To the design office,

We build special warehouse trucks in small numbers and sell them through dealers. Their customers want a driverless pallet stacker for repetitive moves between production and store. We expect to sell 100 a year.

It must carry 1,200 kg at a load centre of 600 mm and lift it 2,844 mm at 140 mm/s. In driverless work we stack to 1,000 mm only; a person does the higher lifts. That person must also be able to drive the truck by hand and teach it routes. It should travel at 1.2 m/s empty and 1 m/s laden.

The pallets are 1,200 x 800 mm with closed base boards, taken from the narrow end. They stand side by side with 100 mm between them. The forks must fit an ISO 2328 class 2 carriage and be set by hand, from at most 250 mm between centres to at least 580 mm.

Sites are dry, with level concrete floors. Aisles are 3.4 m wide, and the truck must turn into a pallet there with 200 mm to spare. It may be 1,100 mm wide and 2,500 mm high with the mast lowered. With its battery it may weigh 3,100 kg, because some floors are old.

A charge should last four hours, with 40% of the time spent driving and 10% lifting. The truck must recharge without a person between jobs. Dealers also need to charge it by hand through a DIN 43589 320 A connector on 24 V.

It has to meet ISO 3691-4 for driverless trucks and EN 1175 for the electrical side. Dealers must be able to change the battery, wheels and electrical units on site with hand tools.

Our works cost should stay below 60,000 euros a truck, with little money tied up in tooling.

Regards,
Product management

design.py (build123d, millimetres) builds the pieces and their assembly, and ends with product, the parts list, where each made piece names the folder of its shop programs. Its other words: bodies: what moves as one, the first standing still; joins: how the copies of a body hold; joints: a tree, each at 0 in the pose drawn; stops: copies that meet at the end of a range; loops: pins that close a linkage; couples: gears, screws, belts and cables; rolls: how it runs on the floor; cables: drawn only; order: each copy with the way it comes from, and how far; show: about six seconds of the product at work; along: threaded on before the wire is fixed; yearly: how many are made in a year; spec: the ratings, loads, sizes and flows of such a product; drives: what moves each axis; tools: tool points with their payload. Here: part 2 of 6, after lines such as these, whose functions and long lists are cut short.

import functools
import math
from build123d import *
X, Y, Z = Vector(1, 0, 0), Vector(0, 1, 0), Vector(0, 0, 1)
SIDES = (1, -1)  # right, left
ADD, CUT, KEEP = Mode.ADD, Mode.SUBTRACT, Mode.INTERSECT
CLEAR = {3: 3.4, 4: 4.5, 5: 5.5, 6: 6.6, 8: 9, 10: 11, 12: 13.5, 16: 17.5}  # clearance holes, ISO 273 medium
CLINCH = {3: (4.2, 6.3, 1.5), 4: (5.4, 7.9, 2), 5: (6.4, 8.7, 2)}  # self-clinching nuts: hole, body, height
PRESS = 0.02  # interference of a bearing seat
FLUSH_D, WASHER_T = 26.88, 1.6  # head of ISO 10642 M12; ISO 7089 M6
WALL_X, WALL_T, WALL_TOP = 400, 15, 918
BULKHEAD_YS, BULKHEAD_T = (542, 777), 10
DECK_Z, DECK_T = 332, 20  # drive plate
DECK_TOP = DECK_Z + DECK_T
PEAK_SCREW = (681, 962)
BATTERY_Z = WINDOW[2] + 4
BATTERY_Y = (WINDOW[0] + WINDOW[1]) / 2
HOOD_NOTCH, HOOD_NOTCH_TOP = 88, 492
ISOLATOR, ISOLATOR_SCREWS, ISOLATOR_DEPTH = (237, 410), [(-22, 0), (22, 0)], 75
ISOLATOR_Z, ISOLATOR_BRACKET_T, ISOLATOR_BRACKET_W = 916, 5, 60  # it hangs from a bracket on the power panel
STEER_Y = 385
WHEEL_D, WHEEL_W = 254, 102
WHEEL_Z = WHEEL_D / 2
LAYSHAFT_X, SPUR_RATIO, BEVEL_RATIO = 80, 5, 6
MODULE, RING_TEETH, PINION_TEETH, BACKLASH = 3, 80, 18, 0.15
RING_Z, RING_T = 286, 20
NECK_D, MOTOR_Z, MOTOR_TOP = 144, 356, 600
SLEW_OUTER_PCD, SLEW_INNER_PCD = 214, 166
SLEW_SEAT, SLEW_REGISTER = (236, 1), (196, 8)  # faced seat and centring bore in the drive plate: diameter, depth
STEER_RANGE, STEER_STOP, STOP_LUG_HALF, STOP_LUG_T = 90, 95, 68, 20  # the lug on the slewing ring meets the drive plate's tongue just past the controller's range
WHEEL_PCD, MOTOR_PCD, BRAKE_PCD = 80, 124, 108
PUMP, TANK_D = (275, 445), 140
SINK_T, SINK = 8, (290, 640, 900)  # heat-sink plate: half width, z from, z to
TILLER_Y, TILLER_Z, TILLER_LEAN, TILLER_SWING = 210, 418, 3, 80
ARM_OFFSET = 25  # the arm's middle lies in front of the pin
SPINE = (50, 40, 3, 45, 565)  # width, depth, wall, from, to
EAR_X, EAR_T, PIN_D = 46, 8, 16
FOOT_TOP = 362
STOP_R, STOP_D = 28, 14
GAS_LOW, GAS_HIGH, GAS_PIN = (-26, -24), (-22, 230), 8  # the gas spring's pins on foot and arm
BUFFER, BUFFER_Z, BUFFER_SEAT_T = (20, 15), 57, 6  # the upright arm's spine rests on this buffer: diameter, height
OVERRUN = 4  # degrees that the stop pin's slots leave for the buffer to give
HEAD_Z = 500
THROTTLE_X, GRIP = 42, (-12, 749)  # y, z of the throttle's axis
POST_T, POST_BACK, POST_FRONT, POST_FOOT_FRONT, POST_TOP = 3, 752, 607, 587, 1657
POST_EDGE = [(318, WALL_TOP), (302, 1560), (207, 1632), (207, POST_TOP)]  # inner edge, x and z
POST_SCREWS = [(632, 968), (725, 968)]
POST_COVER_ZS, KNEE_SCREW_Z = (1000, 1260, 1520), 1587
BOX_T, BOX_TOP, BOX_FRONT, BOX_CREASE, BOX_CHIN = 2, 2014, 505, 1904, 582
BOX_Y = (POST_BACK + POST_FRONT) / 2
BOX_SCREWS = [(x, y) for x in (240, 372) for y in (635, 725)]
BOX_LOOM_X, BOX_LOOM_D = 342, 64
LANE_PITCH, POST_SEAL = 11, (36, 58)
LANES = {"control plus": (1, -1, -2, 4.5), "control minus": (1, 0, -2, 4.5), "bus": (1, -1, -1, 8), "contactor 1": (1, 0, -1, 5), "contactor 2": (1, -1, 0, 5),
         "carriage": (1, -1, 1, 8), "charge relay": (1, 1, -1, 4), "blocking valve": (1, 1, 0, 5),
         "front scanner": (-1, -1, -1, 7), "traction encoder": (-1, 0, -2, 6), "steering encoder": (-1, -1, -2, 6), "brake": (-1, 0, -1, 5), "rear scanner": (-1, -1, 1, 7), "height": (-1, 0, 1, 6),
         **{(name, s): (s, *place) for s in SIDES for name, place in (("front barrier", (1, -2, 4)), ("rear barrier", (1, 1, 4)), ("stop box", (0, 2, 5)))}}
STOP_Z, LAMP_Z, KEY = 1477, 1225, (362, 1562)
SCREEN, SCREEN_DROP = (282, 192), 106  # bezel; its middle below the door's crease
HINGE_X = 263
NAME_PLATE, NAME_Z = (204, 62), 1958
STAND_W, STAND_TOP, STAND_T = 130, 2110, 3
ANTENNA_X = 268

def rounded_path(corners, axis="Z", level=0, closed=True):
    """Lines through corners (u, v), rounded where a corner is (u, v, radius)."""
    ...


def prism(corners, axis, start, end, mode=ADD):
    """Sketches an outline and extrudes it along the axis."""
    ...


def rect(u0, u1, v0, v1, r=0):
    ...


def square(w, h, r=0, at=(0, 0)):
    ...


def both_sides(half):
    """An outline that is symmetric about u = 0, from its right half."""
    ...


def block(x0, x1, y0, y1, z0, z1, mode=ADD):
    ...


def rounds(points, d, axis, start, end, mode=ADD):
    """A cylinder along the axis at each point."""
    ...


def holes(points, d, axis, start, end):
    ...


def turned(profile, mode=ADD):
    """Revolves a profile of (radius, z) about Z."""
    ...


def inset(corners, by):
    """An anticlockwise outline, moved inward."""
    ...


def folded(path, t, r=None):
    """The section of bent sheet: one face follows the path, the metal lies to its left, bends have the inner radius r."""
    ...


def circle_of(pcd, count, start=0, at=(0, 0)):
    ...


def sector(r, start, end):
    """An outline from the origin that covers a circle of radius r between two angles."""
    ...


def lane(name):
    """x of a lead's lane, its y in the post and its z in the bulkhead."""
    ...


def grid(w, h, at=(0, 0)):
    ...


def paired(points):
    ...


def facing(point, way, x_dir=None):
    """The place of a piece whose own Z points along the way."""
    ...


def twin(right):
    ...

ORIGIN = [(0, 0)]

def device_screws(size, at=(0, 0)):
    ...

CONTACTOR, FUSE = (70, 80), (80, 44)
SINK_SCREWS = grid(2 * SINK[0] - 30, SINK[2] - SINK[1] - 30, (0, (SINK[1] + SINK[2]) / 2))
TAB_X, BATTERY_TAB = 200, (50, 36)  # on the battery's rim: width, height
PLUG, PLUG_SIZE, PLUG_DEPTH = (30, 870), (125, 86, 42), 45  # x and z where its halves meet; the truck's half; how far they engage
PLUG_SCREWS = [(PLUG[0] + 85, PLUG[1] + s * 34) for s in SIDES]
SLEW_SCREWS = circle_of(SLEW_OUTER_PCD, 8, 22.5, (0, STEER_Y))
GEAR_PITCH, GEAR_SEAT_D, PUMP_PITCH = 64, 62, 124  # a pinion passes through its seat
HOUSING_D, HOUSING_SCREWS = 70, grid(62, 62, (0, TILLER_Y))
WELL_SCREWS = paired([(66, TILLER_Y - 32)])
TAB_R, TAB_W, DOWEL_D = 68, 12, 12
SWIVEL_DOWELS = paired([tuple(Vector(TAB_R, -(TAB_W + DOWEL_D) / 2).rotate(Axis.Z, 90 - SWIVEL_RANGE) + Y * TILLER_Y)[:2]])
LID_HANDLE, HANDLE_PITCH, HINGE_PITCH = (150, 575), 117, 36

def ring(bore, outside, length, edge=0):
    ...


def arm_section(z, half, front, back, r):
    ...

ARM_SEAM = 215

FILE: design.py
SKIN = 2.2  # wall of the tiller's shells
# z, half width, front, back, corner radius
ARM_LOW_ROWS = [(-40, 44, 56, 6, 14), (0, 44, 55, 6, 14), (35, 40, 54, 5, 15), (70, 34, 53, 4, 16), (105, 32.5, 52, 3, 16), (140, 32, 52, 3, 16), (178, 31, 51, 2, 16), (ARM_SEAM, 31, 51, 2, 16)]
ARM_HIGH_ROWS = [(ARM_SEAM, 31, 51, 2, 16), (310, 31, 51, 3, 16), (400, 32, 52, 4, 16), (460, 33, 53, 5, 16), (HEAD_Z, 36, 54, 6, 16)]


def spine_room(start, end):
    prism(square(SPINE[0] + 0.8, SPINE[1] + 0.8, 5, (0, -ARM_OFFSET)), "Z", start, end, CUT)


def stop_slot(width):
    """The arc in which the foot's stop pin runs, as a face on the arm's YZ plane."""
    way = lambda r, a: Vector(0, r * math.cos(math.radians(a)), r * math.sin(math.radians(a)))
    a, b, w = TILLER_LEAN + OVERRUN, TILLER_LEAN - TILLER_SWING, width / 2
    arcs = [(way(STOP_R + w, a), way(STOP_R + w, (a + b) / 2), way(STOP_R + w, b)), (way(STOP_R + w, b), way(STOP_R, b) + way(w, b - 90), way(STOP_R - w, b)),
            (way(STOP_R - w, b), way(STOP_R - w, (a + b) / 2), way(STOP_R - w, a)), (way(STOP_R - w, a), way(STOP_R, a) + way(w, a + 90), way(STOP_R + w, a))]
    return Face(Wire([Edge.make_three_point_arc(*arc) for arc in arcs]))


def shroud_room(rows, start, end):
    """The hollow between the collars that bear on the spine."""
    with BuildPart() as part:
        loft([arm_section(z, *(size - SKIN for size in sizes)) for z, *sizes in rows])
        block(-60, 60, -70, 20, start, end, KEEP)
    return part.part


def make_arm_shroud_low():
    with BuildPart() as part:
        loft([arm_section(*row) for row in ARM_LOW_ROWS])
        add(shroud_room(ARM_LOW_ROWS, 86, ARM_SEAM - 8), mode=CUT)
        prism([(-70, 25), (-60, 25), (-50, -18, 20), (-22, -46), (-22, -60), (-70, -60)], "X", -50, 50, CUT)  # the chin clears the foot disc at full swing
        rounds(ORIGIN, 88, "X", -45, 45)
        spine_room(0, ARM_SEAM)
        holes(ORIGIN, 80, "X", -38, 38)
        block(-31.5, 31.5, -46, 50, -60, 48, CUT)
        prism([(-46, 48), (-3, 48), (-9, 82), (-41, 82)], "X", -31.5, 31.5, CUT)
        block(-11.5, 11.5, -70, 0, -60, 20, CUT)
        block(-14, 14, -ARM_OFFSET, 20, 40, BUFFER_Z + 14, CUT)  # for the buffer
        holes(ORIGIN, 28.6, "X", -50, 50)
        extrude(stop_slot(STOP_D + 1.6), 50, both=True, mode=CUT)
    return part.part


def make_arm_shroud_high():
    with BuildPart() as part:
        loft([arm_section(*row) for row in ARM_HIGH_ROWS])
        add(shroud_room(ARM_HIGH_ROWS, ARM_SEAM + 8, HEAD_Z - 8), mode=CUT)
        spine_room(ARM_SEAM, HEAD_Z)
    return part.part


HEAD_SCREW_ZS, THROTTLE_LEAD_Y, STEM_X = (520, 550), -21, 16
THROTTLE_SCREWS = paired([(THROTTLE_X + STEM_X, GRIP[1])])
GRIP_NECK, THROTTLE_W, THROTTLE_HUB, THROTTLE_SWING = 28, 33, 44, 30
KEYPAD, KEYPAD_Y, KEYPAD_Z, KEY_XS, KEY_STROKE = (52, 44), 17, 700, (-16, 0, 16), 1.5  # lift, horn and lower keys on the pod's back
KEYPAD_SCREWS = [(0, s * 16) for s in SIDES]
BELLY_TOP, BELLY_STROKE = 786, 6
BELLY_PLUG, BELLY_BACK, BELLY_FOOT, BELLY_SCREW = (36, 30), 1, 744, (0, 760)
HEAD_OUTLINE = [(37, HEAD_Z), (44, 560, 70), (172, 622, 90), (194, 742, 42), (60, 768, 200)]
HEAD_LOOP = [(36, 644, 20), (141, 654, 40), (160, 717, 20), (36, 736, 20)]
POD_COVER = [(12, 660, 10), (26, 715, 60), (26, 752, 4)]  # right half of the shield on the pod's front
GRIP_SHELL = [(13, 602, 8), (34, 631, 12), (152, 641, 42), (175, 716, 8), (210, 722, 4), (210, 800, 4)]  # right half of the seam round the grips
POD_SCREW, POD_SCREW_Y = (0, 728), -47
POD_ROWS = [(596, 14, 47, -10, 9), (625, 30, 52, 4, 14), (680, 38, 53, 12, 14), (730, 41, 50, 16, 14), (772, 41, 46, 18, 14)]


def pod(by, mode=ADD):
    loft([arm_section(z, half - by, front - by, back - by, r - by) for z, half, front, back, r in POD_ROWS[by >= SKIN:]], mode=mode)


def head_body(by):
    """Loops and pod, so far under their surface."""
    with BuildPart() as part:
        prism(inset(both_sides(HEAD_OUTLINE), by), "Y", -70, 20)
        prism([(by - 55, HEAD_Z - 1), (7 - by, HEAD_Z - 1), (4 - by, 780), (by - 27, 780)], "X", -200, 200, KEEP)
        for s in SIDES:
            prism([(s * x, z, r) for x, z, r in inset(HEAD_LOOP, -by)], "Y", -70, 20, CUT)
        fillet([e for face in part.faces().sort_by(SortBy.AREA)[-2:] for e in face.edges() if e.center().Z > HEAD_Z + by + 1], 13 - by)
        pod(by)
    return part.part


def make_tiller_head():
    """Twin-loop head with the switch pod between the grips; hollow between the spine's socket and the switches."""
    with BuildPart() as part:
        add(head_body(0))
        with BuildPart(mode=CUT):
            add(head_body(SKIN))
            block(-200, 200, -70, 20, HEAD_Z - 2, HEAD_Z + 4, CUT)
            block(-THROTTLE_X - THROTTLE_W - 5, THROTTLE_X + THROTTLE_W + 5, -70, 20, 715, 780, CUT)
            prism(square(SPINE[0] + 6, SPINE[1] + 6, 8, (0, -ARM_OFFSET)), "Z", HEAD_Z, SPINE[4] + 4, CUT)
            block(-10, 10, -70, 20, HEAD_Z, SPINE[4] + 4, CUT)
        with BuildPart(mode=CUT):  # the shield's seam
            prism(both_sides(POD_COVER), "Y", -60, -43)
            prism(inset(both_sides(POD_COVER), 1.2), "Y", -60, -43, CUT)
            pod(0.7, CUT)
        with BuildPart(mode=CUT):  # the grip shell's seam
            prism(both_sides(GRIP_SHELL), "Y", -70, -20)
            prism(inset(both_sides(GRIP_SHELL), 1.2), "Y", -70, -20, CUT)
            add(head_body(0.7), mode=CUT)
        holes([POD_SCREW], 7, "Y", POD_SCREW_Y, -60)
        holes([POD_SCREW], 2.3, "Y", POD_SCREW_Y, POD_SCREW_Y + 11)
        prism(square(*KEYPAD, 5, (0, KEYPAD_Z)), "Y", 6, KEYPAD_Y)
        holes([(x, KEYPAD_Z + z) for x, z in KEYPAD_SCREWS], 2.3, "Y", KEYPAD_Y, 6)
        holes([(0, KEYPAD_Z)], 6, "Y", KEYPAD_Y, -10)
        for s in SIDES:
            with BuildPart(mode=CUT):
                rounds([GRIP], 90, "X", s * (THROTTLE_X - 0.4), s * (THROTTLE_X + THROTTLE_W + 0.4))
                holes([GRIP], GRIP_NECK, "X", s * (THROTTLE_X - 0.4), s * (THROTTLE_X + THROTTLE_W + 0.4))
        spine_room(HEAD_Z, SPINE[4])
        holes([(0, -16)], 22, "Z", SPINE[4], 740)
        prism(square(*BELLY_PLUG, 3, (0, BELLY_BACK - BELLY_PLUG[1] / 2)), "Z", 734, 780, CUT)
        holes([BELLY_SCREW], CLEAR[4], "Y", BELLY_BACK, 25)
        holes([BELLY_SCREW], 8, "Y", BELLY_BACK + 11, 25)
        for d, start, end in ((8, -40, GRIP[0] - 4), (CLEAR[3], GRIP[0] - 4, 20), (6.5, GRIP[0] + 9, 20)):
            holes(THROTTLE_SCREWS, d, "Y", start, end)
        holes([(0, z) for z in HEAD_SCREW_ZS], CLEAR[6], "Y", -ARM_OFFSET, 20)
        holes([(0, z) for z in HEAD_SCREW_ZS], 13, "Y", 1 - WASHER_T, 20)
        holes([(THROTTLE_LEAD_Y, GRIP[1])], 4.5, "X", -THROTTLE_X - STEM_X, THROTTLE_X + STEM_X)
    return part.part


# ---------------------------------------------------------------- tiller mechanism

TILLER = Pos(0, TILLER_Y, TILLER_Z) * Rot(-TILLER_LEAN, 0, 0)
SWIVEL_BEARING, SWIVEL_BEARING_ZS = (30, 55, 13), (291, 338)  # 6006-2RS, which need no setting
CLIP_GROOVE = SWIVEL_BEARING_ZS[0] - 0.15  # top of the groove, DIN 471; the bearings are up to 0.12 narrower each, never wider
HOUSING_FOOT, SENSOR_PCD = 290, 63
DISC_Z, SPINDLE_HEAD = DECK_TOP + 2, 50
CHEEK_T, LUG_X = 6, 4
BRAKE_SWITCH = (30, -36)  # it sees the cheek's flag from 10 to 73 degrees of the swing; outside that the truck brakes
FLAG_R, FLAG_ANGLES = 51, (-57, -120)
CAP_SCREWS = [(-14, 22), (14, 22)]
BUFFER_Y = SPINE[1] / 2 - ARM_OFFSET + BUFFER[1] - 0.4  # its seat, in the arm's frame: the gas spring presses it in by 0.4


def make_swivel_housing():
    r, low, high = (SWIVEL_BEARING[1] - PRESS) / 2, SWIVEL_BEARING_ZS[0] + SWIVEL_BEARING[2], SWIVEL_BEARING_ZS[1]
    out = HOUSING_D / 2
    with BuildPart() as part:
        turned([(r + 0.5, HOUSING_FOOT), (out, HOUSING_FOOT), (out, DECK_Z - 10), (51, DECK_Z - 10), (51, DECK_Z), (out, DECK_Z), (out, DECK_TOP - 1), (out - 1, DECK_TOP), (r + 0.5, DECK_TOP), (r, DECK_TOP - 0.5),
                (r, high), (24.5, high), (24.5, low), (r, low), (r, HOUSING_FOOT + 0.5)])
        holes([(x, y - TILLER_Y) for x, y in HOUSING_SCREWS], CLEAR[6], "Z", DECK_Z - 10, DECK_Z)
        holes(circle_of(SENSOR_PCD, 2), 3, "Z", HOUSING_FOOT, HOUSING_FOOT + 10)
    return part.part


def make_swivel_spindle():
    """Hollow, for the tiller's cable."""
    r, clip, top = (SWIVEL_BEARING[0] + PRESS / 2) / 2, CLIP_GROOVE, SWIVEL_BEARING_ZS[1] + SWIVEL_BEARING[2]
    head = SPINDLE_HEAD / 2
    with BuildPart() as part:
        turned([(5.5, 276), (r - 0.8, 276), (r, 276.8), (r, clip - 1.6), (14.3, clip - 1.6), (14.3, clip), (r, clip), (r, top), (18.5, top), (18.5, top + 1), (head + 2, top + 1), (head + 2, DISC_Z),
                (head, DISC_Z), (head, FOOT_TOP), (5.5, FOOT_TOP)])
    return part.part


def make_foot_disc():
    """Its tab meets a dowel at each end of the swivel."""
    with BuildPart() as part:
        rounds(ORIGIN, 124, "Z", DISC_Z, FOOT_TOP)
        prism(rect(-TAB_W / 2, TAB_W / 2, 50, TAB_R + 5, 1), "Z", DISC_Z, FOOT_TOP)
        holes(ORIGIN, SPINDLE_HEAD + 0.4, "Z", DISC_Z, FOOT_TOP)
    return part.part


def make_foot_ear():
    """About the pitch pin. The notch lets drill, reamer and punch reach the gas spring's pin; the knuckle cap covers it."""
    y, z = GAS_LOW
    with BuildPart() as part:
        rounds(ORIGIN, 80, "X", 0, EAR_T)
        prism(rect(-24, 24, FOOT_TOP - TILLER_Z, 0), "X", 0, EAR_T)
        holes(ORIGIN, PIN_D + 0.1, "X", 0, EAR_T)
        holes([(STOP_R, 0)], STOP_D + 0.1, "X", 0, EAR_T)
        holes(CAP_SCREWS, 4, "X", 0, EAR_T)
        prism([(-45, z + 6), (y + 6, z + 6, 5), (y + 6, z - 10), (-24, z - 14), (-45, z - 14)], "X", 0, EAR_T, CUT)
    return part.part


def make_gas_lug():
    """It also props the middle of the stop pin, and carries the buffer's seat."""
    base = FOOT_TOP - TILLER_Z
    top, low = (tuple(Vector(BUFFER_Y + BUFFER_SEAT_T, z).rotate(Axis.Z, -TILLER_LEAN))[:2] for z in (BUFFER_Z + 12, 25))
    with BuildPart() as part:
        prism([(-8, base), (42, base), (42, 14, 30), (top[0] + 8, top[1], 4), top, low, (13, 10, 12), (13, -26, 4), (GAS_LOW[0] + 2, GAS_LOW[1] + 14, 9), (GAS_LOW[0] - 14, GAS_LOW[1] + 1, 9)], "X", 0, CHEEK_T)
        holes([GAS_LOW], GAS_PIN, "X", 0, CHEEK_T)
        holes([BRAKE_SWITCH], 8, "X", 0, CHEEK_T)
        holes([(STOP_R, 0)], STOP_D + 0.1, "X", 0, CHEEK_T)
    return part.part


def make_buffer_seat():
    """Welded across both gas lugs; Z from its face."""
    with BuildPart() as part:
        prism(square(26, 22, 3), "Z", -BUFFER_SEAT_T, 0)
        holes(ORIGIN, 6, "Z", -BUFFER_SEAT_T, 0)
    return part.part


def make_arm_spine():
    w, h, wall, start, end = SPINE
    with BuildPart() as part:
        prism(square(w, h, 6, (0, -ARM_OFFSET)), "Z", start, end)
        prism(square(w - 2 * wall, h - 2 * wall, 6 - wall, (0, -ARM_OFFSET)), "Z", start, end, CUT)
        holes([GAS_HIGH], 12, "X", -w / 2, w / 2)
        holes([(0, z) for z in HEAD_SCREW_ZS], CLEAR[6], "Y", -ARM_OFFSET, 0)
    return part.part


def make_spine_pad():
    """Welded inside the spine's mouth; the head is screwed to it."""
    back = SPINE[1] / 2 - SPINE[2] - ARM_OFFSET
    with BuildPart() as part:
        block(-10, 10, back - 8, back, HEAD_SCREW_ZS[0] - 10, SPINE[4])
        holes([(0, z) for z in HEAD_SCREW_ZS], 6, "Y", back - 8, back)
    return part.part


def make_arm_cheek():
    with BuildPart() as part:
        rounds(ORIGIN, 84, "X", 0, CHEEK_T)
        prism([(-41, 0), (15, 0), (15, 36), (-4, 46, 8), (-11, 78, 3), (-39, 78, 3), (-44, 46, 40)], "X", 0, CHEEK_T)
        with BuildPart():
            prism([(0, 0), *(circle_of(3 * FLAG_R, 1, a)[0] for a in FLAG_ANGLES)], "X", 0, CHEEK_T)
            rounds(ORIGIN, 2 * FLAG_R, "X", 0, CHEEK_T, KEEP)
        holes(ORIGIN, 22, "X", 0, CHEEK_T)
        extrude(stop_slot(STOP_D + 0.6), CHEEK_T, dir=X, mode=CUT)
    return part.part


def make_pivot_bush():
    """Pressed into a cheek; its long flange spaces the arm between the ears."""
    out, bore = EAR_X - SPINE[0] / 2 - CHEEK_T - 0.3, PIN_D / 2 + 0.03
    with BuildPart() as part:
        turned([(bore, -CHEEK_T), (10.6, -CHEEK_T), (11.02, 0.5 - CHEEK_T), (11.02, 0), (14, 0), (14, out), (bore + 0.4, out), (bore, out - 0.4)])
    return part.part


def pin(d, length, edge):
    with BuildPart() as part:
        turned([(0, 0), (d / 2 - edge, 0), (d / 2, edge), (d / 2, length - edge), (d / 2 - edge, length), (0, length)])
    return part.part


def make_pivot_pin():
    return pin(PIN_D, 2 * (EAR_X + EAR_T) - 0.4, 1)


def make_stop_pin():
    return pin(STOP_D, 2 * (EAR_X + EAR_T) - 0.4, 1)


def make_knuckle_cap():
    """Z from the ear's outer face; its rib keeps the pins in."""
    with BuildPart() as part:
        turned([(0, 0), (43, 0), (43, 14, 11), (18, 22, 60), (0, 22)])
        with BuildPart(mode=CUT):
            turned([(0, 0), (40.5, 0), (40.5, 12, 8), (18, 19.5), (0, 19.5)])
            block(-43, 43, -2, 2, 0, 22, CUT)
            holes(CAP_SCREWS, 13, "Z", 0, 22)
        holes(CAP_SCREWS, CLEAR[4], "Z", 0, 25)
        holes(CAP_SCREWS, 8.5, "Z", 9, 25)
    return part.part


def make_tiller_well():
    """Closes the hood's notch round the tiller's foot; drawn about the swivel axis."""
    plan = lambda by: [(-86 + by, -69 + by, 48 - by), (86 - by, -69 + by, 48 - by), (86 - by, 85 - by, 80 - by), (-86 + by, 85 - by, 80 - by)]
    with BuildPart() as part:
        prism(plan(0), "Z", 329, HOOD_NOTCH_TOP + 22)
        fillet(part.edges().group_by(Axis.Z)[-1], 45)
        with BuildPart(mode=CUT) as room:
            prism(plan(SKIN), "Z", DECK_TOP + 1.6, HOOD_NOTCH_TOP + 22 - SKIN)
            fillet(room.edges().group_by(Axis.Z)[-1], 45 - SKIN)
        prism([(-80, DECK_TOP + 1.6), (-22, DECK_TOP + 1.6), (26, 376, 60), (40, 470), (46, 472), (50, 530), (-80, 530)], "X", -90, 90, CUT)
        prism(plan(SKIN), "Z", 320, DECK_TOP, CUT)
        block(-90, 90, 15, 90, 320, DECK_TOP, CUT)
        block(-52, 52, 64, 90, 320, DECK_TOP + 10, CUT)
        holes(ORIGIN, HOUSING_D + 4, "Z", DECK_TOP, DISC_Z)
        holes([(x, y - TILLER_Y) for x, y in SWIVEL_DOWELS], DOWEL_D + 1, "Z", DECK_TOP, DISC_Z)
        holes([(x, y - TILLER_Y) for x, y in WELL_SCREWS], CLEAR[5], "Z", DECK_TOP, DISC_Z)
    return part.part


GAS_FOOT = Vector(0, TILLER_Y + GAS_LOW[0], TILLER_Z + GAS_LOW[1])
GAS_HEAD = (TILLER * Pos(0, *GAS_HIGH)).position


EYE_W, GAS_PISTON = 7.4, 10


def gas_eye():
    rounds(ORIGIN, 17, "X", -EYE_W / 2, EYE_W / 2)
    block(-EYE_W / 2, EYE_W / 2, -5, 5, 0, 13)
    holes(ORIGIN, GAS_PIN + 0.1, "X", -EYE_W / 2, EYE_W / 2)


def gas_tube(length):
    """Gas spring 8/19; Z from its eye toward the rod."""
    with BuildPart() as part:
        turned([(0, 12), (9.5, 12), (9.5, length), (4.05, length), (4.05, length - 10), (8, length - 10), (8, 20), (0, 20)])
        gas_eye()
    return part.part


def gas_rod(length):
    with BuildPart() as part:
        turned([(0, 12), (4, 12), (4, length), (7.95, length), (7.95, length + GAS_PISTON), (0, length + GAS_PISTON)])
        gas_eye()
    return part.part


def make_brake_switch():
    """Z from the middle of the foot; its face is set 1.5 from the flag, and its lead leaves sideways between the lugs."""
    return body_of([(4, 1 - LUG_X), (4, SPINE[0] / 2 - 1.5)])


def throttle_lug(half, grown):
    """A stretch of the hub's collar, half degrees to each side of its front."""
    with BuildPart() as part:
        rounds(ORIGIN, THROTTLE_HUB + 8 + 2 * grown, "Z", 10 - grown, 20 + grown)
        prism(sector(THROTTLE_HUB, -90 - half, half - 90), "Z", 0, THROTTLE_W, KEEP)
    return part.part


def make_throttle_hub():
    """Sits on the grip's neck, with the rocker's sensor and centring spring; Z from the pod's flank."""
    with BuildPart() as part:
        rounds(ORIGIN, THROTTLE_HUB, "Z", 0, THROTTLE_W)
        add(throttle_lug(10, 0))
        holes(ORIGIN, GRIP_NECK + 0.4, "Z", 0, THROTTLE_W)
        block(-GRIP_NECK / 2 - 0.2, GRIP_NECK / 2 + 0.2, 0, 40, 0, THROTTLE_W, CUT)
        rounds([(0, STEM_X)], 7.7, "Y", -16, -4)
        holes([(0, STEM_X)], 3, "Y", -4, -14)
    return part.part


def make_throttle():
    """Butterfly rocker; it turns on its hub until the hub's lug ends its slot."""
    with BuildPart() as part:
        loft([Face(Wire.make_ellipse(a, b, Plane.XY.offset(z))) for z, a, b in ((0, 40, 33), (12, 42, 35), (24, 39, 33), (THROTTLE_W, 31, 28))])
        holes(ORIGIN, THROTTLE_HUB + 0.2, "Z", 0, THROTTLE_W)
        block(-GRIP_NECK / 2 - 0.5, GRIP_NECK / 2 + 0.5, 0, 40, 0, THROTTLE_W, CUT)
        add(throttle_lug(10 + THROTTLE_SWING, 0.1), mode=CUT)
    return part.part


BELLY_MIDDLE = (0, BELLY_BACK - BELLY_PLUG[1] / 2 + 0.2)


def make_belly_switch():
    """Holds the tiller's CAN card and the button's spring and contacts."""
    with BuildPart() as part:
        prism(square(BELLY_PLUG[0] - 0.6, BELLY_PLUG[1] - 0.4, 3.5, BELLY_MIDDLE), "Z", BELLY_FOOT, BELLY_TOP)
        holes([BELLY_SCREW], 4, "Y", BELLY_BACK, BELLY_BACK - 12)
        holes([BELLY_MIDDLE], 8.2, "Z", BELLY_TOP - 5, BELLY_TOP)
        holes([BELLY_MIDDLE], 14.2, "Z", BELLY_TOP - 9 - BELLY_STROKE, BELLY_TOP - 5)
    return part.part


def make_belly_button():
    """Pressed, it drives the truck away from the operator."""
    rim = POD_ROWS[-1][0] + BELLY_STROKE + 0.2
    with BuildPart() as part:
        prism([(-46, rim), (18, rim), (20, 816, 22), (-38, 812, 24)], "X", -40, 40)
        fillet([e for e in part.edges() if abs(e.center().X) > 39 and e.center().Z > rim + 1], 7)
        prism(square(BELLY_PLUG[0] - 0.4, BELLY_PLUG[1] - 0.2, 3.6, BELLY_MIDDLE), "Z", rim, BELLY_TOP + BELLY_STROKE, CUT)
        rounds([BELLY_MIDDLE], 8, "Z", BELLY_TOP - 5, BELLY_TOP + BELLY_STROKE)
        rounds([BELLY_MIDDLE], 14, "Z", BELLY_TOP - 8, BELLY_TOP - 5)
    return part.part


def make_keypad():
    """Z from the pod's back."""
    with BuildPart() as part:
        prism(square(*KEYPAD, 5), "Z", 0, 3)
        prism(square(KEYPAD[0], 24, 3), "Z", 3, 7)
        for x in KEY_XS:
            prism(square(12.2, 16.2, 2, (x, 0)), "Z", 5.5, 7, CUT)
            prism(square(14.2, 18.2, 2, (x, 0)), "Z", 4 - KEY_STROKE, 5.5, CUT)
        holes(KEYPAD_SCREWS, 3.2, "Z", 0, 3)
    return part.part


def make_tiller_key():
    with BuildPart() as part:
        prism(square(14, 18, 2), "Z", 4, 5.5)
        prism(square(12, 16, 2), "Z", 5.5, 10)
    return part.part


# ---------------------------------------------------------------- steering and traction; drawn about the steering axis

def gear(teeth, start, end):
    """Involute spur teeth, 20 degrees, the first on +X."""
    angle = math.radians(20)
    pitch = MODULE * teeth / 2
    base, root, tip = pitch * math.cos(angle), pitch - 1.25 * MODULE, pitch + MODULE
    involute = lambda r: math.tan(a := math.acos(min(base / r, 1))) - a
    half = lambda r: (math.pi * MODULE / 2 - BACKLASH) / (2 * pitch) + involute(pitch) - involute(r)
    low = max(base, root)
    radii = [low + (tip - low) * k / 4 for k in range(5)]
    at = lambda r, a: Vector(r * math.cos(a), r * math.sin(a), start)
    edges = []
    for k in range(teeth):
        mid, step = 2 * math.pi * k / teeth, 2 * math.pi / teeth
        for way in (-1, 1):
            edges.append(Edge.make_spline([at(r, mid + way * half(r)) for r in radii]))
            if low > root:
                edges.append(Edge.make_line(at(root, mid + way * half(low)), at(low, mid + way * half(low))))
        edges.append(Edge.make_three_point_arc(at(tip, mid - half(tip)), at(tip, mid), at(tip, mid + half(tip))))
        edges.append(Edge.make_three_point_arc(at(root, mid + half(low)), at(root, mid + step / 2), at(root, mid + step - half(low))))
    extrude(Face(Wire(edges)), end - start, dir=Z)


RING_SCREWS = circle_of(SLEW_INNER_PCD, 6)[1:]
LUG_SCREWS, STOP_LUG_Z = RING_SCREWS[1:4], DECK_Z - 2
RING_TOP, RING_BORE = RING_Z + RING_T, NECK_D + 0.1
PINION_Z, PINION_TOP, PINION_HUB_TOP, PINION_SET_Z = RING_Z + 2, RING_TOP + 1, 327, 318
PINION_HUB = [(20, PINION_TOP), (20, PINION_HUB_TOP - 0.5), (19.5, PINION_HUB_TOP)]
SHAFT_D, KEY_W, KEY_TO = 20, 6, 12.8  # DIN 6885 key 6 x 6
PINION_BORE = [(SHAFT_D / 2 + 0.8, PINION_HUB_TOP), (SHAFT_D / 2, PINION_HUB_TOP - 0.8), (SHAFT_D / 2, PINION_Z)]


def make_ring_gear():
    with BuildPart() as part:
        gear(RING_TEETH, RING_Z, RING_TOP)
        holes(ORIGIN, RING_BORE, "Z", RING_Z, RING_TOP)
        holes(RING_SCREWS, CLEAR[8], "Z", RING_Z, RING_TOP)
    return part.part


def make_stop_lug():
    """On the slewing ring, under three of the ring gear's screws."""
    with BuildPart() as part:
        rounds(ORIGIN, SLEW_REGISTER[0] - 12, "Z", STOP_LUG_Z, STOP_LUG_Z + STOP_LUG_T)
        holes(ORIGIN, NECK_D + 2, "Z", STOP_LUG_Z, STOP_LUG_Z + STOP_LUG_T)
        prism(sector(100, 180 - STOP_LUG_HALF, 180 + STOP_LUG_HALF), "Z", STOP_LUG_Z, STOP_LUG_Z + STOP_LUG_T, KEEP)
        holes(LUG_SCREWS, CLEAR[8], "Z", STOP_LUG_Z, STOP_LUG_Z + STOP_LUG_T)
    return part.part


def make_pinion():
    with BuildPart() as part:
        gear(PINION_TEETH, PINION_Z, PINION_TOP)
        turned([(0, PINION_TOP), *PINION_HUB, (0, PINION_HUB_TOP)])
        turned([(0, PINION_Z), *PINION_BORE[::-1], (0, PINION_HUB_TOP)], CUT)
        block(0, KEY_TO, -KEY_W / 2, KEY_W / 2, PINION_Z, PINION_HUB_TOP, CUT)
        holes([(0, PINION_SET_Z)], 6, "Y", 0, 20)
    return part.part


def flanged_drive(body):
    """Case of a gearmotor or encoder that stands on the drive plate, its shaft down."""
    spigot = GEAR_SEAT_D / 2 - 0.02
    with BuildPart() as part:
        prism(square(80, 80, 8), "Z", DECK_TOP, DECK_TOP + 10)
        turned([(0, DECK_Z + 4), (spigot - 0.8, DECK_Z + 4), (spigot, DECK_Z + 4.8), (spigot, DECK_TOP + 10), *body, (0, body[-1][1])])
        holes(grid(GEAR_PITCH, GEAR_PITCH), CLEAR[6], "Z", DECK_TOP, DECK_TOP + 10)
        holes(ORIGIN, SHAFT_D + 0.1, "Z", DECK_Z, 385)
    return part.part


def make_steering_motor():
    return flanged_drive([(35, 362), (35, 450), (38, 450), (38, 570), (32, 574), (32, 600)])


def make_steering_encoder():
    return flanged_drive([(29, 362), (29, 412), (26, 415)])


def make_keyed_shaft():
    with BuildPart() as part:
        turned([(0, PINION_Z), (9.2, PINION_Z), (SHAFT_D / 2 - 0.02, PINION_Z + 0.8), (SHAFT_D / 2 - 0.02, 384.8), (0, 384.8)])
        block(0, KEY_TO - 0.3, -KEY_W / 2 + 0.03, KEY_W / 2 - 0.03, PINION_Z + 3, PINION_HUB_TOP - 4)
    return part.part


def make_slewing_outer():
    seat, spigot = DECK_Z + SLEW_SEAT[1], SLEW_REGISTER[0] / 2 - 0.05
    with BuildPart() as part:
        turned([(95.1, RING_TOP + 2), (116, RING_TOP + 2), (116, seat), (spigot, seat), (spigot, seat + 4.2), (spigot - 0.8, seat + 5), (95.1, seat + 5), (95.1, 323.2), (99.2, 319), (95.1, 314.8)])
        holes([(x, y - STEER_Y) for x, y in SLEW_SCREWS], 8, "Z", RING_TOP, seat)
    return part.part


def make_slewing_inner():
    with BuildPart() as part:
        turned([(NECK_D / 2 + 0.01, RING_TOP), (95, RING_TOP), (95, 315), (99, 319), (95, 323), (95, STOP_LUG_Z), (NECK_D / 2 + 0.01, STOP_LUG_Z)])
        holes(RING_SCREWS, CLEAR[8], "Z", RING_TOP, DECK_Z)
    return part.part


HUB_CENTRE = [(0, WHEEL_Z)]
LAYSHAFT = [(LAYSHAFT_X, 0)]
MOTOR_SCREWS, BRAKE_SCREWS, ENCODER_SCREWS = circle_of(MOTOR_PCD, 4, 45), circle_of(BRAKE_PCD, 3, 90), circle_of(70, 2)
WHEEL_SCREWS = circle_of(WHEEL_PCD, 5, 90, HUB_CENTRE[0])
BRAKE_TOP = MOTOR_TOP + 50

BRAKE_HUB, BRAKE_HUB_Z, HUB_SET_Z = (36, 22), MOTOR_TOP + 0.3, 17.5  # hexagon across flats, length; the disc floats on it
ENCODER_SHAFT, ENCODER_KEY, ENCODER_HUB_D, ENCODER_HUB_Z = 14, (5, 9.3), 24, BRAKE_TOP + 1  # DIN 6885 key 5 x 5: width, reach of its keyway


def make_gearbox_case():
    with BuildPart() as part:
        rounds(ORIGIN, 190, "Z", WHEEL_D + 3, RING_Z)
        rounds(LAYSHAFT, 142, "Z", WHEEL_D + 3, RING_Z - 1)
        rounds(ORIGIN, NECK_D, "Z", RING_Z, MOTOR_Z)
        prism(rect(54, 112, -52, 52, 14), "Z", WHEEL_Z, WHEEL_D + 3)
        rounds(HUB_CENTRE, 172, "X", 54, 104)
        rounds(HUB_CENTRE, 96, "X", 104, 132)
        holes(LAYSHAFT, 134, "Z", 262, 281)
        holes(ORIGIN, 32, "Z", 262, 281)
        holes(ORIGIN, 20.1, "Z", 281, 320)
        holes(ORIGIN, 100, "Z", 320, MOTOR_Z)
        holes(LAYSHAFT, 20.1, "Z", 195, 262)
        holes(HUB_CENTRE, 156, "X", 59, 97)
        holes(HUB_CENTRE, 40.1, "X", 54, 126)
        holes(RING_SCREWS, 8, "Z", RING_Z, RING_Z - 20)
        holes(MOTOR_SCREWS, 6, "Z", MOTOR_Z, MOTOR_Z - 18)
    return part.part


def make_gearbox_input():
    with BuildPart() as part:
        turned([(0, 263), (13, 263), (13, 280), (10, 280), (10, 320.2), (17, 320.2), (17, 350), (0, 350)])
        prism(square(16, 13, 2), "Z", 328, 350, CUT)
    return part.part


def make_gearbox_layshaft():
    with BuildPart() as part:
        turned([(0, 184), (10.5, 184), (12.5, 201), (10, 201), (10, 263), (66, 263), (66, 280), (0, 280)])
    return part.part


def make_gearbox_output():
    """Wheel flange, shaft and crown wheel."""
    with BuildPart() as part:
        for d, start, end in ((50, -4, 8), (104, 8, 24), (40, 24, 125), (150, 60, 66.5)):
            rounds(HUB_CENTRE, d, "X", start, end)
        holes(WHEEL_SCREWS, 12, "X", 8, 24)
    return part.part


def make_wheel_centre():
    with BuildPart() as part:
        rounds(HUB_CENTRE, 204, "X", -WHEEL_W / 2, WHEEL_W / 2)
        holes(HUB_CENTRE, 180, "X", -WHEEL_W / 2, -4)
        holes(HUB_CENTRE, 180, "X", 8, WHEEL_W / 2)
        holes(HUB_CENTRE, 50.1, "X", -4, 8)
        holes(WHEEL_SCREWS, CLEAR[12], "X", -4, 8)
    return part.part


def tyre(bore, d, width):
    with BuildPart() as part:
        turned([(bore / 2, -width / 2), (d / 2, -width / 2, 6), (d / 2, width / 2, 6), (bore / 2, width / 2)])
    return part.part


def make_traction_stator():
    with BuildPart() as part:
        turned([(10.05, MOTOR_Z), (70, MOTOR_Z), (70, MOTOR_TOP), (10.05, MOTOR_TOP), (10.05, 575), (40, 575), (40, 385), (10.05, 385)])
        holes(MOTOR_SCREWS, CLEAR[6], "Z", MOTOR_Z, MOTOR_Z + 12)
        holes(circle_of(MOTOR_PCD + 6, 4, 45), 20, "Z", MOTOR_Z + 12, MOTOR_TOP)
        holes(BRAKE_SCREWS, 6, "Z", MOTOR_TOP, MOTOR_TOP - 16)
        block(-32, 32, 62, 88, 530, 585)  # terminal box
    return part.part


def make_traction_rotor():
    """Its tail has a keyed seat for the brake's hub, and another for the encoder's."""
    r, seat_top, tail, (key, reach) = SHAFT_D / 2, BRAKE_HUB_Z + BRAKE_HUB[1] + 1, ENCODER_SHAFT / 2, ENCODER_KEY
    with BuildPart() as part:
        turned([(0, 351), (r, 351), (r, 385.3), (15, 385.3), (15, 405), (39.5, 405), (39.5, 555), (15, 555), (15, 574.7), (r, 574.7), (r, seat_top), (r - 1, seat_top + 1), (r - 1, ENCODER_HUB_Z),
                (tail, ENCODER_HUB_Z), (tail, BRAKE_TOP + 21.2), (tail - 0.8, BRAKE_TOP + 22), (0, BRAKE_TOP + 22)])
        prism(square(16.03, 13.03, 2), "Z", 330, 351)
        block(0, KEY_TO - 0.3, -KEY_W / 2 + 0.02, KEY_W / 2 - 0.02, BRAKE_HUB_Z + 1, BRAKE_HUB_Z + BRAKE_HUB[1] - 1)
        block(0, reach - 0.3, -key / 2 + 0.02, key / 2 - 0.02, ENCODER_HUB_Z + 2, ENCODER_HUB_Z + 18)
    return part.part


def make_brake_magnet():
    with BuildPart() as part:
        turned([(45, MOTOR_TOP), (63, MOTOR_TOP), (63, BRAKE_TOP), (22, BRAKE_TOP), (22, MOTOR_TOP + 14), (45, MOTOR_TOP + 14)])
        holes(BRAKE_SCREWS, CLEAR[6], "Z", MOTOR_TOP, BRAKE_TOP)
        holes(ENCODER_SCREWS, 4, "Z", BRAKE_TOP, BRAKE_TOP - 12)
    return part.part


def make_brake_hub():
    """It slides over the key, and a set screw above the disc holds it; Z from its lower end."""
    across_flats, length = BRAKE_HUB
    bore = SHAFT_D / 2 + 0.01
    with BuildPart() as part:
        prism(hexagon(across_flats), "Z", 0, length)
        turned([(0, 0), (bore + 0.6, 0), (bore, 0.6), (bore, length), (0, length)], CUT)
        block(0, KEY_TO, -KEY_W / 2, KEY_W / 2, 0, length, CUT)
        holes([(0, HUB_SET_Z)], 4, "Y", 0, across_flats / 2)
    return part.part


def make_brake_disc():
    with BuildPart() as part:
        rounds(ORIGIN, 86, "Z", 0, 13.4)
        prism(hexagon(BRAKE_HUB[0] + 0.1), "Z", 0, 13.4, CUT)
    return part.part


def make_encoder_hub():
    """The encoder's hollow shaft, which the key drives; Z from its lower end."""
    key, reach = ENCODER_KEY
    with BuildPart() as part:
        add(ring(ENCODER_SHAFT + 0.02, ENCODER_HUB_D, 22.9, 0.4))
        block(0, reach, -key / 2, key / 2, 0, 23, CUT)
    return part.part


def make_traction_encoder():
    bore = ENCODER_HUB_D / 2 + 0.05
    with BuildPart() as part:
        turned([(bore, BRAKE_TOP), (41, BRAKE_TOP), (41, BRAKE_TOP + 3), (29, BRAKE_TOP + 3), (29, BRAKE_TOP + 36), (0, BRAKE_TOP + 36), (0, BRAKE_TOP + 24), (bore, BRAKE_TOP + 24)])
        holes(ENCODER_SCREWS, CLEAR[4], "Z", BRAKE_TOP, BRAKE_TOP + 3)
    return part.part


# ---------------------------------------------------------------- power pack and power electrics

PUMP_TOP, VALVE_AXIS_Z = DECK_TOP + 60, DECK_TOP + 32
BLOCKING_Y, COIL_END = 35, 118  # the blocking valve stands on the left flank


def make_valve_block():
    """With relief and check valve. Oil returns to the tank through two normally closed valves in series: the blocking valve and the proportional lowering valve."""
    with BuildPart() as part:
        prism(square(146, 146, 5), "Z", DECK_TOP, PUMP_TOP)
        holes(grid(PUMP_PITCH, PUMP_PITCH), CLEAR[8], "Z", DECK_TOP, PUMP_TOP)
        rounds([(-20, VALVE_AXIS_Z)], 38, "Y", -73, -COIL_END)
        rounds([(BLOCKING_Y, VALVE_AXIS_Z)], 38, "X", -73, -COIL_END)
        rounds([(25, VALVE_AXIS_Z), (52, VALVE_AXIS_Z)], 22, "Y", -73, -92)
    return part.part


def make_pump_motor():
    with BuildPart() as part:
        turned([(0, PUMP_TOP), (60, PUMP_TOP), (60, 590), (63, 590), (63, 620, 8), (0, 620)])
        rounds([(-25, -25), (0, -25), (25, -25)], 12, "Z", 620, 634)
    return part.part


def make_oil_tank():
    """4 litres; the rams take 2.7."""
    with BuildPart() as part:
        turned([(0, 55), (TANK_D / 2, 55, 18), (TANK_D / 2, DECK_TOP), (TANK_D / 2 - 3, DECK_TOP), (TANK_D / 2 - 3, 58, 15), (0, 58)])
    return part.part


CONTROLLER, STEER_CONTROLLER = (150, 190), (100, 150)
CONTROLLER_SEATS, STEER_SEAT, CONTACTOR_SEATS = [(-180, 745), (110, 745)], (-35, 790), [(232, 790), (232, 700)]
FUSE_SEATS = [(146, 872), (-35, 684), (60, 872)]  # main, steering, control
SINK_DEVICE_SCREWS = [p for size, places in ((CONTROLLER, CONTROLLER_SEATS), (STEER_CONTROLLER, [STEER_SEAT]), (CONTACTOR, CONTACTOR_SEATS), (FUSE, FUSE_SEATS)) for at in places for p in device_screws(size, at)]
ISOLATOR_BRACKET_SCREWS = [(ISOLATOR[0] + s * 16, 860) for s in SIDES]
SINK_Y = BULKHEAD_YS[0] - SINK_T


def make_heat_sink_plate():
    with BuildPart() as part:
        prism(rect(-SINK[0], SINK[0], *SINK[1:], 6), "Y", SINK_Y, BULKHEAD_YS[0])
        holes(SINK_SCREWS, CLEAR[8], "Y", SINK_Y, BULKHEAD_YS[0])
        holes(SINK_DEVICE_SCREWS + ISOLATOR_BRACKET_SCREWS, 5, "Y", SINK_Y, BULKHEAD_YS[0])
    return part.part


def make_isolator_bracket():
    """The isolator and its cables stay on the truck when the hood is lifted; only the knob is unscrewed."""
    t, (x, y) = ISOLATOR_BRACKET_T, ISOLATOR
    with BuildPart() as part:
        prism(folded([(SINK_Y, 845), (SINK_Y, ISOLATOR_Z + t), (y - 26, ISOLATOR_Z + t)], t), "X", x - ISOLATOR_BRACKET_W / 2, x + ISOLATOR_BRACKET_W / 2)
        holes(ISOLATOR_BRACKET_SCREWS, CLEAR[5], "Y", SINK_Y - t, SINK_Y)
        holes([ISOLATOR], PANEL_HOLE, "Z", ISOLATOR_Z, ISOLATOR_Z + t)
        holes([(x + u, y + v) for u, v in ISOLATOR_SCREWS], CLEAR[5], "Z", ISOLATOR_Z, ISOLATOR_Z + t)
    return part.part


def studs(size, count):
    """Power terminals in a row on a device's face."""
    return [((k - (count - 1) / 2) * (size[0] - 20) / count, 0 if count < 3 else 40 - size[1] / 2) for k in range(count)]


def power_device(size, height, count):
    with BuildPart() as part:
        prism(square(*size, 4), "Z", 0, 5)
        prism(square(size[0] - 4, size[1] - 30, 4), "Z", 5, height)
        rounds(studs(size, count), 11, "Z", height, height + 10)
        if count > 2:
            prism(square(46, 20, 3, (0, size[1] / 2 - 35)), "Z", height, height + 10)  # keyed signal socket
        holes(device_screws(size), CLEAR[5], "Z", 0, 5)
    return part.part


BATTERY, TAB_T = (786, 211, 630), 6  # long tray for twelve 3 PzS 375 cells
TAB_Y = BATTERY_Y + BATTERY[1] / 2 - TAB_T
CELLS = [(64.5 * (k - 5.5), BATTERY_Y) for k in range(12)]
POLES = [(CELLS[0][0], BATTERY_Y - 60), (CELLS[-1][0], BATTERY_Y + 45)]  # plus, minus


CELL_TOP, CAP_TOP = BATTERY_Z + 585, BATTERY_Z + 603  # lids, and filler caps and poles: all lie under the tray's rim


def make_battery():
    """It comes with its leads and its half of the plug, which lies on the caps while the battery rolls through the window."""
    top = BATTERY_Z + BATTERY[2]
    with BuildPart() as part:
        prism(square(*BATTERY[:2], 12, (0, BATTERY_Y)), "Z", BATTERY_Z, top)
        prism(square(BATTERY[0] - 10, BATTERY[1] - 10, 8, (0, BATTERY_Y)), "Z", CELL_TOP - 13, top, CUT)
        for cell in CELLS:
            prism(square(62, 198, 5, cell), "Z", CELL_TOP - 13, CELL_TOP)
        rounds(CELLS, 30, "Z", CELL_TOP, CAP_TOP)
        rounds(POLES, 24, "Z", CELL_TOP, CAP_TOP)
        prism([(TAB_X + x, *rest) for x, *rest in both_sides([(BATTERY_TAB[0] / 2, top), (BATTERY_TAB[0] / 2, top + BATTERY_TAB[1], 5)])], "Y", TAB_Y, TAB_Y + TAB_T)
        for s in SIDES:  # a grip at each end, to pull it out or hang it on a hook
            prism(rect(BATTERY_Y - 62, BATTERY_Y + 62, top - 14, top + 34, 8), "X", s * (BATTERY[0] / 2 - 5), s * BATTERY[0] / 2)
            prism(rect(BATTERY_Y - 48, BATTERY_Y + 48, top - 3, top + 22, 10), "X", s * (BATTERY[0] / 2 - 5), s * BATTERY[0] / 2, CUT)
    return part.part


def make_battery_plug():
    """The truck's half, DIN 43589 320 A; X from its mouth."""
    length, width, height = PLUG_SIZE
    with BuildPart() as part:
        prism(rect(0, length, -width / 2, width / 2, 3), "Z", 0, height)
        prism(rect(5 - width / 2, width / 2 - 5, 4, height - 4, 4), "X", 0, PLUG_DEPTH + 1, CUT)
        holes([(x - PLUG[0], z - PLUG[1]) for x, z in PLUG_SCREWS], CLEAR[6], "Z", 0, height)
    return part.part


def make_plug_half():
    """The battery's half; pulled, it fits a charger's socket. With its flat handle it is 48 thick, and the window leaves 67 over the caps."""
    length, width, height = PLUG_SIZE
    with BuildPart() as part:
        prism(rect(PLUG_DEPTH - length, 0, -width / 2, width / 2, 3), "Z", 4, height)
        prism(rect(5.05 - width / 2, width / 2 - 5.05, 4.05, height - 4.05, 4), "X", 0, PLUG_DEPTH)
        prism(rect(-140, -50, -width / 2, width / 2, 14), "Z", height, height + 10)
        prism(rect(-128, -86, 7 - width / 2, width / 2 - 7, 8), "Z", height, height + 10, CUT)
    return part.part


ISOLATOR_TOP = 40


def make_isolator():
    """Z from the underside of its bracket."""
    with BuildPart() as part:
        prism(square(58, 44, 5), "Z", -ISOLATOR_DEPTH, 0)
        turned([(0, 0), (11, 0), (11, ISOLATOR_TOP - 16), (4, ISOLATOR_TOP - 16), (4, ISOLATOR_TOP), (0, ISOLATOR_TOP)])
        holes(ISOLATOR_SCREWS, 5, "Z", 0, -10)
    return part.part


def make_swivel_sensor():
    with BuildPart() as part:
        turned([(15.2, 276), (23, 276), (23, HOUSING_FOOT - 3), (HOUSING_D / 2, HOUSING_FOOT - 3), (HOUSING_D / 2, HOUSING_FOOT), (20.5, HOUSING_FOOT), (20.5, HOUSING_FOOT - 2), (15.2, HOUSING_FOOT - 2)])
        holes(circle_of(SENSOR_PCD, 2), CLEAR[3], "Z", HOUSING_FOOT - 3, HOUSING_FOOT)
    return part.part


# ---------------------------------------------------------------- gantry

POST_LEAN = (POST_FRONT - POST_FOOT_FRONT) / (POST_TOP - WALL_TOP)
post_front = lambda z: POST_FOOT_FRONT + POST_LEAN * (z - WALL_TOP)
POST_FACE = Plane((0, post_front(KEY[1]), KEY[1]), x_dir=X, z_dir=(0, -1, POST_LEAN))
KEY_SEATS = [POST_FACE.location * Pos(KEY[0], dz) for dz in (0, -40)]
LAMP_Y = (POST_BACK + post_front(LAMP_Z)) / 2 - 6
LAMP_SCREWS = [(LAMP_Y + s * 24, LAMP_Z + 22) for s in SIDES]
PANEL_HOLE = 22.5  # IEC 60947-5-1
POST_TIE_SCREWS, BOX_TIE_SCREWS = [(643, 1360), (693, 1360)], [(636, 1741), (664, 1741)]  # the loom is tied to them inside
ACCESSORY_HOLES = [(y, 1620) for y in range(635, 716, 40)]


def post_side(by, over=0, back=None):
    low, high, back = WALL_TOP - over, POST_TOP + over, back or POST_BACK - by
    return [(post_front(low) + by, low), (back, low), (back, high), (post_front(high) + by, high)]


def post():
    """Front and flank in one fold; the back is welded on."""
    with BuildPart() as part:
        prism(post_side(0, 20), "X", 150, WALL_X)
        fillet(part.edges().group_by(Axis.X)[-1].sort_by(Axis.Y)[0], 2 * POST_T)
        with BuildPart(mode=CUT) as room:
            prism(post_side(POST_T, 20, POST_BACK + 1), "X", 150, WALL_X - POST_T)
            fillet(room.edges().group_by(Axis.X)[-1].sort_by(Axis.Y)[0], POST_T)
        prism([*POST_EDGE, (WALL_X + 5, POST_TOP), (WALL_X + 5, WALL_TOP)], "Y", 500, 800, KEEP)
        for points, d in (([PEAK_SCREW], CLEAR[12]), (POST_SCREWS, CLEAR[10]), ([(BOX_Y, STOP_Z)], PANEL_HOLE), (LAMP_SCREWS + POST_TIE_SCREWS, CLINCH[4][0]), ([(LAMP_Y, LAMP_Z + 10)], 7)):
            holes(points, d, "X", WALL_X - POST_T, WALL_X)
    return part.part


def make_post_right():
    with BuildPart() as part:
        add(post())
        add([seat * Solid.make_cylinder(PANEL_HOLE / 2, 6, Plane.XY.offset(-5)) for seat in KEY_SEATS], mode=CUT)
    return part.part


def make_post_left():
    with BuildPart() as part:
        add(twin(post()))
        holes(ACCESSORY_HOLES, 5, "X", -WALL_X, POST_T - WALL_X)
    return part.part


def make_post_back():
    """Y from its middle, so that it serves both posts."""
    with BuildPart() as part:
        prism([*POST_EDGE, (WALL_X - POST_T, POST_TOP), (WALL_X - POST_T, WALL_TOP)], "Y", -POST_T / 2, POST_T / 2)
    return part.part


def cover_rail_seat(front, stretch, z):
    """Where a rail or tab lies on the back of one stretch of the right post's cover: X runs up it, Z looks at the cover."""
    (x0, z0), (x1, z1) = POST_EDGE[stretch:stretch + 2]
    slope = (x1 - x0) / (z1 - z0)
    y = post_front(z) + POST_T + 10.2 if front else POST_BACK - POST_T - 10.1
    return facing((x0 + slope * (z - z0), y, z), (-1, 0, slope), (slope, POST_LEAN * front, 1)) * Pos(0, 0, -BOX_T)


def across(place):
    """The place on the other side of the truck, for a piece that is its own mirror image."""
    plane, flip = Plane(place), lambda v: Vector(-v.X, v.Y, v.Z)
    return facing(flip(plane.origin), flip(plane.z_dir), flip(plane.x_dir))


RAIL_HOLES = [(z - POST_COVER_ZS[1], 0) for z in POST_COVER_ZS]
COVER_RAILS, COVER_TABS = ([cover_rail_seat(front, stretch, z) for front in (True, False)] for stretch, z in enumerate((POST_COVER_ZS[1], KNEE_SCREW_Z)))
POST_COVER_SEATS, KNEE_SEATS = [rail * Pos(*p, BOX_T) for rail in COVER_RAILS for p in RAIL_HOLES], [tab * Pos(0, 0, BOX_T) for tab in COVER_TABS]


def cover_bar(screws):
    with BuildPart() as part:
        prism(square(2 * screws[-1][0] + 30, 20), "Z", -6, 0)
        holes(screws, 5, "Z", -6, 0)
    return part.part


def make_cover_rail():
    return cover_bar(RAIL_HOLES)


def make_cover_tab():
    return cover_bar(ORIGIN)


def make_post_cover_right():
    (x0, z0), (x1, z1) = POST_EDGE[:2]
    with BuildPart() as part:
        prism(folded([(POST_EDGE[3][0], POST_TOP - 1), *POST_EDGE[2:0:-1], (x0 + (x1 - x0) * 4 / (z1 - z0), z0 + 4)], BOX_T), "Y", 550, 760)
        prism(post_side(POST_T + 0.6), "X", 150, WALL_X, KEEP)
        add([seat * Solid.make_cylinder(CLEAR[5] / 2, 4, Plane.XY.offset(-3)) for seat in POST_COVER_SEATS + KNEE_SEATS], mode=CUT)
    return part.part


def make_post_cover_left():
    return twin(make_post_cover_right())


FOOT_T, CAP_T = 15, 8


def make_post_foot():
    with BuildPart() as part:
        prism(rect(606, 744, WALL_TOP + 2, 1000, 4), "X", 0, FOOT_T)
        holes([PEAK_SCREW], 12, "X", 0, FOOT_T)
        holes(POST_SCREWS, CLEAR[10], "X", 0, FOOT_T)
    return part.part


def make_post_floor():
    """Shuts the post off from the battery's bay; Z from its middle, so that it serves both posts."""
    with BuildPart() as part:
        prism(rect(POST_EDGE[0][0], WALL_X - POST_T - 0.1, POST_FOOT_FRONT + POST_T + 0.2, POST_BACK - POST_T - 0.1, 4), "Z", -BOX_T / 2, BOX_T / 2)
        prism(square(*POST_SEAL, 5, (BOX_LOOM_X, BOX_Y)), "Z", -BOX_T / 2, BOX_T / 2, CUT)
    return part.part


def post_seal(side):
    """Split seal in a post's floor, pierced for each lead."""
    with BuildPart() as part:
        for grown, start, end in ((2, -2, 0), (0, 0, BOX_T), (4, BOX_T, BOX_T + 4)):
            prism(square(POST_SEAL[0] + grown, POST_SEAL[1] + grown, 5 + grown / 2, (side * BOX_LOOM_X, BOX_Y)), "Z", WALL_TOP + start, WALL_TOP + end)
        for name, (s, _, _, d) in LANES.items():
            if s == side:
                holes([lane(name)[:2]], d, "Z", WALL_TOP - 2, WALL_TOP + BOX_T + 4)
    return part.part


def make_post_cap():
    """Z from its middle, so that it serves both posts."""
    with BuildPart() as part:
        prism(rect(216, WALL_X - POST_T - 0.1, POST_FRONT + POST_T + 0.1, POST_BACK - POST_T - 0.1, 4), "Z", -CAP_T / 2, CAP_T / 2)
        holes(BOX_SCREWS, 8, "Z", -CAP_T / 2, CAP_T / 2)
        holes([(BOX_LOOM_X, BOX_Y)], BOX_LOOM_D, "Z", -CAP_T / 2, CAP_T / 2)
    return part.part


BOX_HALF = WALL_X - BOX_T
DOOR_BACK = POST_FRONT - 3
BOX_PROFILE = [(POST_FRONT, POST_TOP), (POST_BACK, POST_TOP), (POST_BACK, BOX_TOP), (POST_FRONT, BOX_TOP)]
DOOR_PROFILE = [(DOOR_BACK, BOX_TOP), (BOX_FRONT, BOX_TOP), (BOX_FRONT, BOX_CREASE), (BOX_CHIN, POST_TOP), (DOOR_BACK, POST_TOP)]
HINGE_Y = (DOOR_BACK + POST_FRONT) / 2
KNUCKLE_Z, DOOR_SWING = 6, 80
HINGE_Z = BOX_TOP + KNUCKLE_Z
DOOR_HINGE_SCREWS, BOX_HINGE_SCREWS = ([(s * HINGE_X + k * HINGE_PITCH / 2, HINGE_Y + side * HINGE_PITCH / 2) for s in SIDES for k in SIDES] for side in (-1, 1))
LATCH_SCREWS = [(0, HINGE_Y - 9), (0, HINGE_Y + 11)]
STAND_SCREWS = grid(STAND_W + 26, 90, (0, BOX_Y))
GROMMET = (38, BOX_Y - 34)
PANEL = (300, 1690, 1985)  # half width, z from, z to
PANEL_SCREWS = grid(2 * PANEL[0] - 24, PANEL[2] - PANEL[1] - 24, (0, (PANEL[1] + PANEL[2]) / 2))
STANDOFF_D = 7.1
SLOPE = Vector(0, BOX_FRONT - BOX_CHIN, BOX_CREASE - POST_TOP).normalized()
SCREEN_SEAT = facing(Vector(0, BOX_FRONT, BOX_CREASE) - SLOPE * SCREEN_DROP, X.cross(SLOPE))
HANDLE_SEAT = SCREEN_SEAT * Pos(0, -124)
SCREEN_SCREWS = grid(SCREEN[0] - 16, SCREEN[1] - 40)
HANDLE_SCREWS = [(s * HANDLE_PITCH / 2, 0) for s in SIDES]
NAME_SCREWS = grid(NAME_PLATE[0] - 12, NAME_PLATE[1] - 14, (0, NAME_Z))


def make_box_shell():
    roof = BOX_TOP - BOX_T
    with BuildPart() as part:
        prism(folded(BOX_PROFILE, BOX_T), "X", -BOX_HALF, BOX_HALF)
        holes(paired(BOX_SCREWS), CLEAR[8], "Z", POST_TOP, POST_TOP + BOX_T)
        holes(paired([(BOX_LOOM_X, BOX_Y)]), BOX_LOOM_D, "Z", POST_TOP, POST_TOP + BOX_T)
        holes(LATCH_SCREWS[1:], CLINCH[4][0], "Z", POST_TOP, POST_TOP + BOX_T)
        holes(BOX_HINGE_SCREWS + STAND_SCREWS, CLINCH[4][0], "Z", roof, BOX_TOP)
        holes([(0, BOX_Y), (ANTENNA_X, BOX_Y), GROMMET], PANEL_HOLE, "Z", roof, BOX_TOP)
        holes(PANEL_SCREWS, STANDOFF_D, "Y", POST_BACK - BOX_T, POST_BACK)
    return part.part


def end_plate(profile):
    prism([profile[0], *((*p, 2 * BOX_T) for p in profile[1:-1]), profile[-1]], "X", 0, BOX_T)


def make_box_end():
    with BuildPart() as part:
        end_plate(BOX_PROFILE)
        holes(BOX_TIE_SCREWS, CLINCH[4][0], "X", 0, BOX_T)
    return part.part


def make_door_end():
    with BuildPart() as part:
        end_plate(DOOR_PROFILE)
    return part.part


def make_door_shell():
    through = lambda seat, p, d: seat * Solid.make_cylinder(d / 2, 4, Plane((*p, -3)))
    with BuildPart() as part:
        prism(folded(DOOR_PROFILE, BOX_T), "X", -BOX_HALF, BOX_HALF)
        add(SCREEN_SEAT * Solid.extrude(Face(rounded_path(square(SCREEN[0] - 31, SCREEN[1] - 27, 2), "Z", 1)), -4 * Z), mode=CUT)
        add([*(through(SCREEN_SEAT, p, CLEAR[4]) for p in SCREEN_SCREWS), *(through(HANDLE_SEAT, p, CLEAR[5]) for p in HANDLE_SCREWS)], mode=CUT)
        holes(DOOR_HINGE_SCREWS, CLINCH[4][0], "Z", BOX_TOP - BOX_T, BOX_TOP)
        holes(LATCH_SCREWS[:1], CLINCH[4][0], "Z", POST_TOP, POST_TOP + BOX_T)
        holes(NAME_SCREWS, CLINCH[3][0], "Y", BOX_FRONT, BOX_FRONT + BOX_T)
    return part.part


def make_door_seal():
    """Edge seal round the box's mouth; the shut door presses it in by a fifth."""
    with BuildPart() as part:
        block(-WALL_X, WALL_X, DOOR_BACK - 0.8, POST_FRONT, POST_TOP, BOX_TOP)
        block(-BOX_HALF, BOX_HALF, POST_FRONT, POST_FRONT + 5, POST_TOP + BOX_T, BOX_TOP - BOX_T)
        block(1 - BOX_HALF, BOX_HALF - 1, DOOR_BACK - 1, POST_FRONT + 5, POST_TOP + 5, BOX_TOP - 5, CUT)
        block(-18, 18, DOOR_BACK - 1, POST_FRONT, POST_TOP, POST_TOP + BOX_T, CUT)  # for the catch plate's rib
    return part.part


def make_name_plate():
    with BuildPart() as part:
        prism(square(*NAME_PLATE, 3, (0, NAME_Z)), "Y", BOX_FRONT - 2, BOX_FRONT)
        holes(NAME_SCREWS, CLEAR[3], "Y", BOX_FRONT - 2, BOX_FRONT)
    return part.part


DIN_Z, DIN_HALF = 1915, 265
RELAY, RELAY_X = (22.5, 99, 100), -30  # the safety relay: width, height, depth
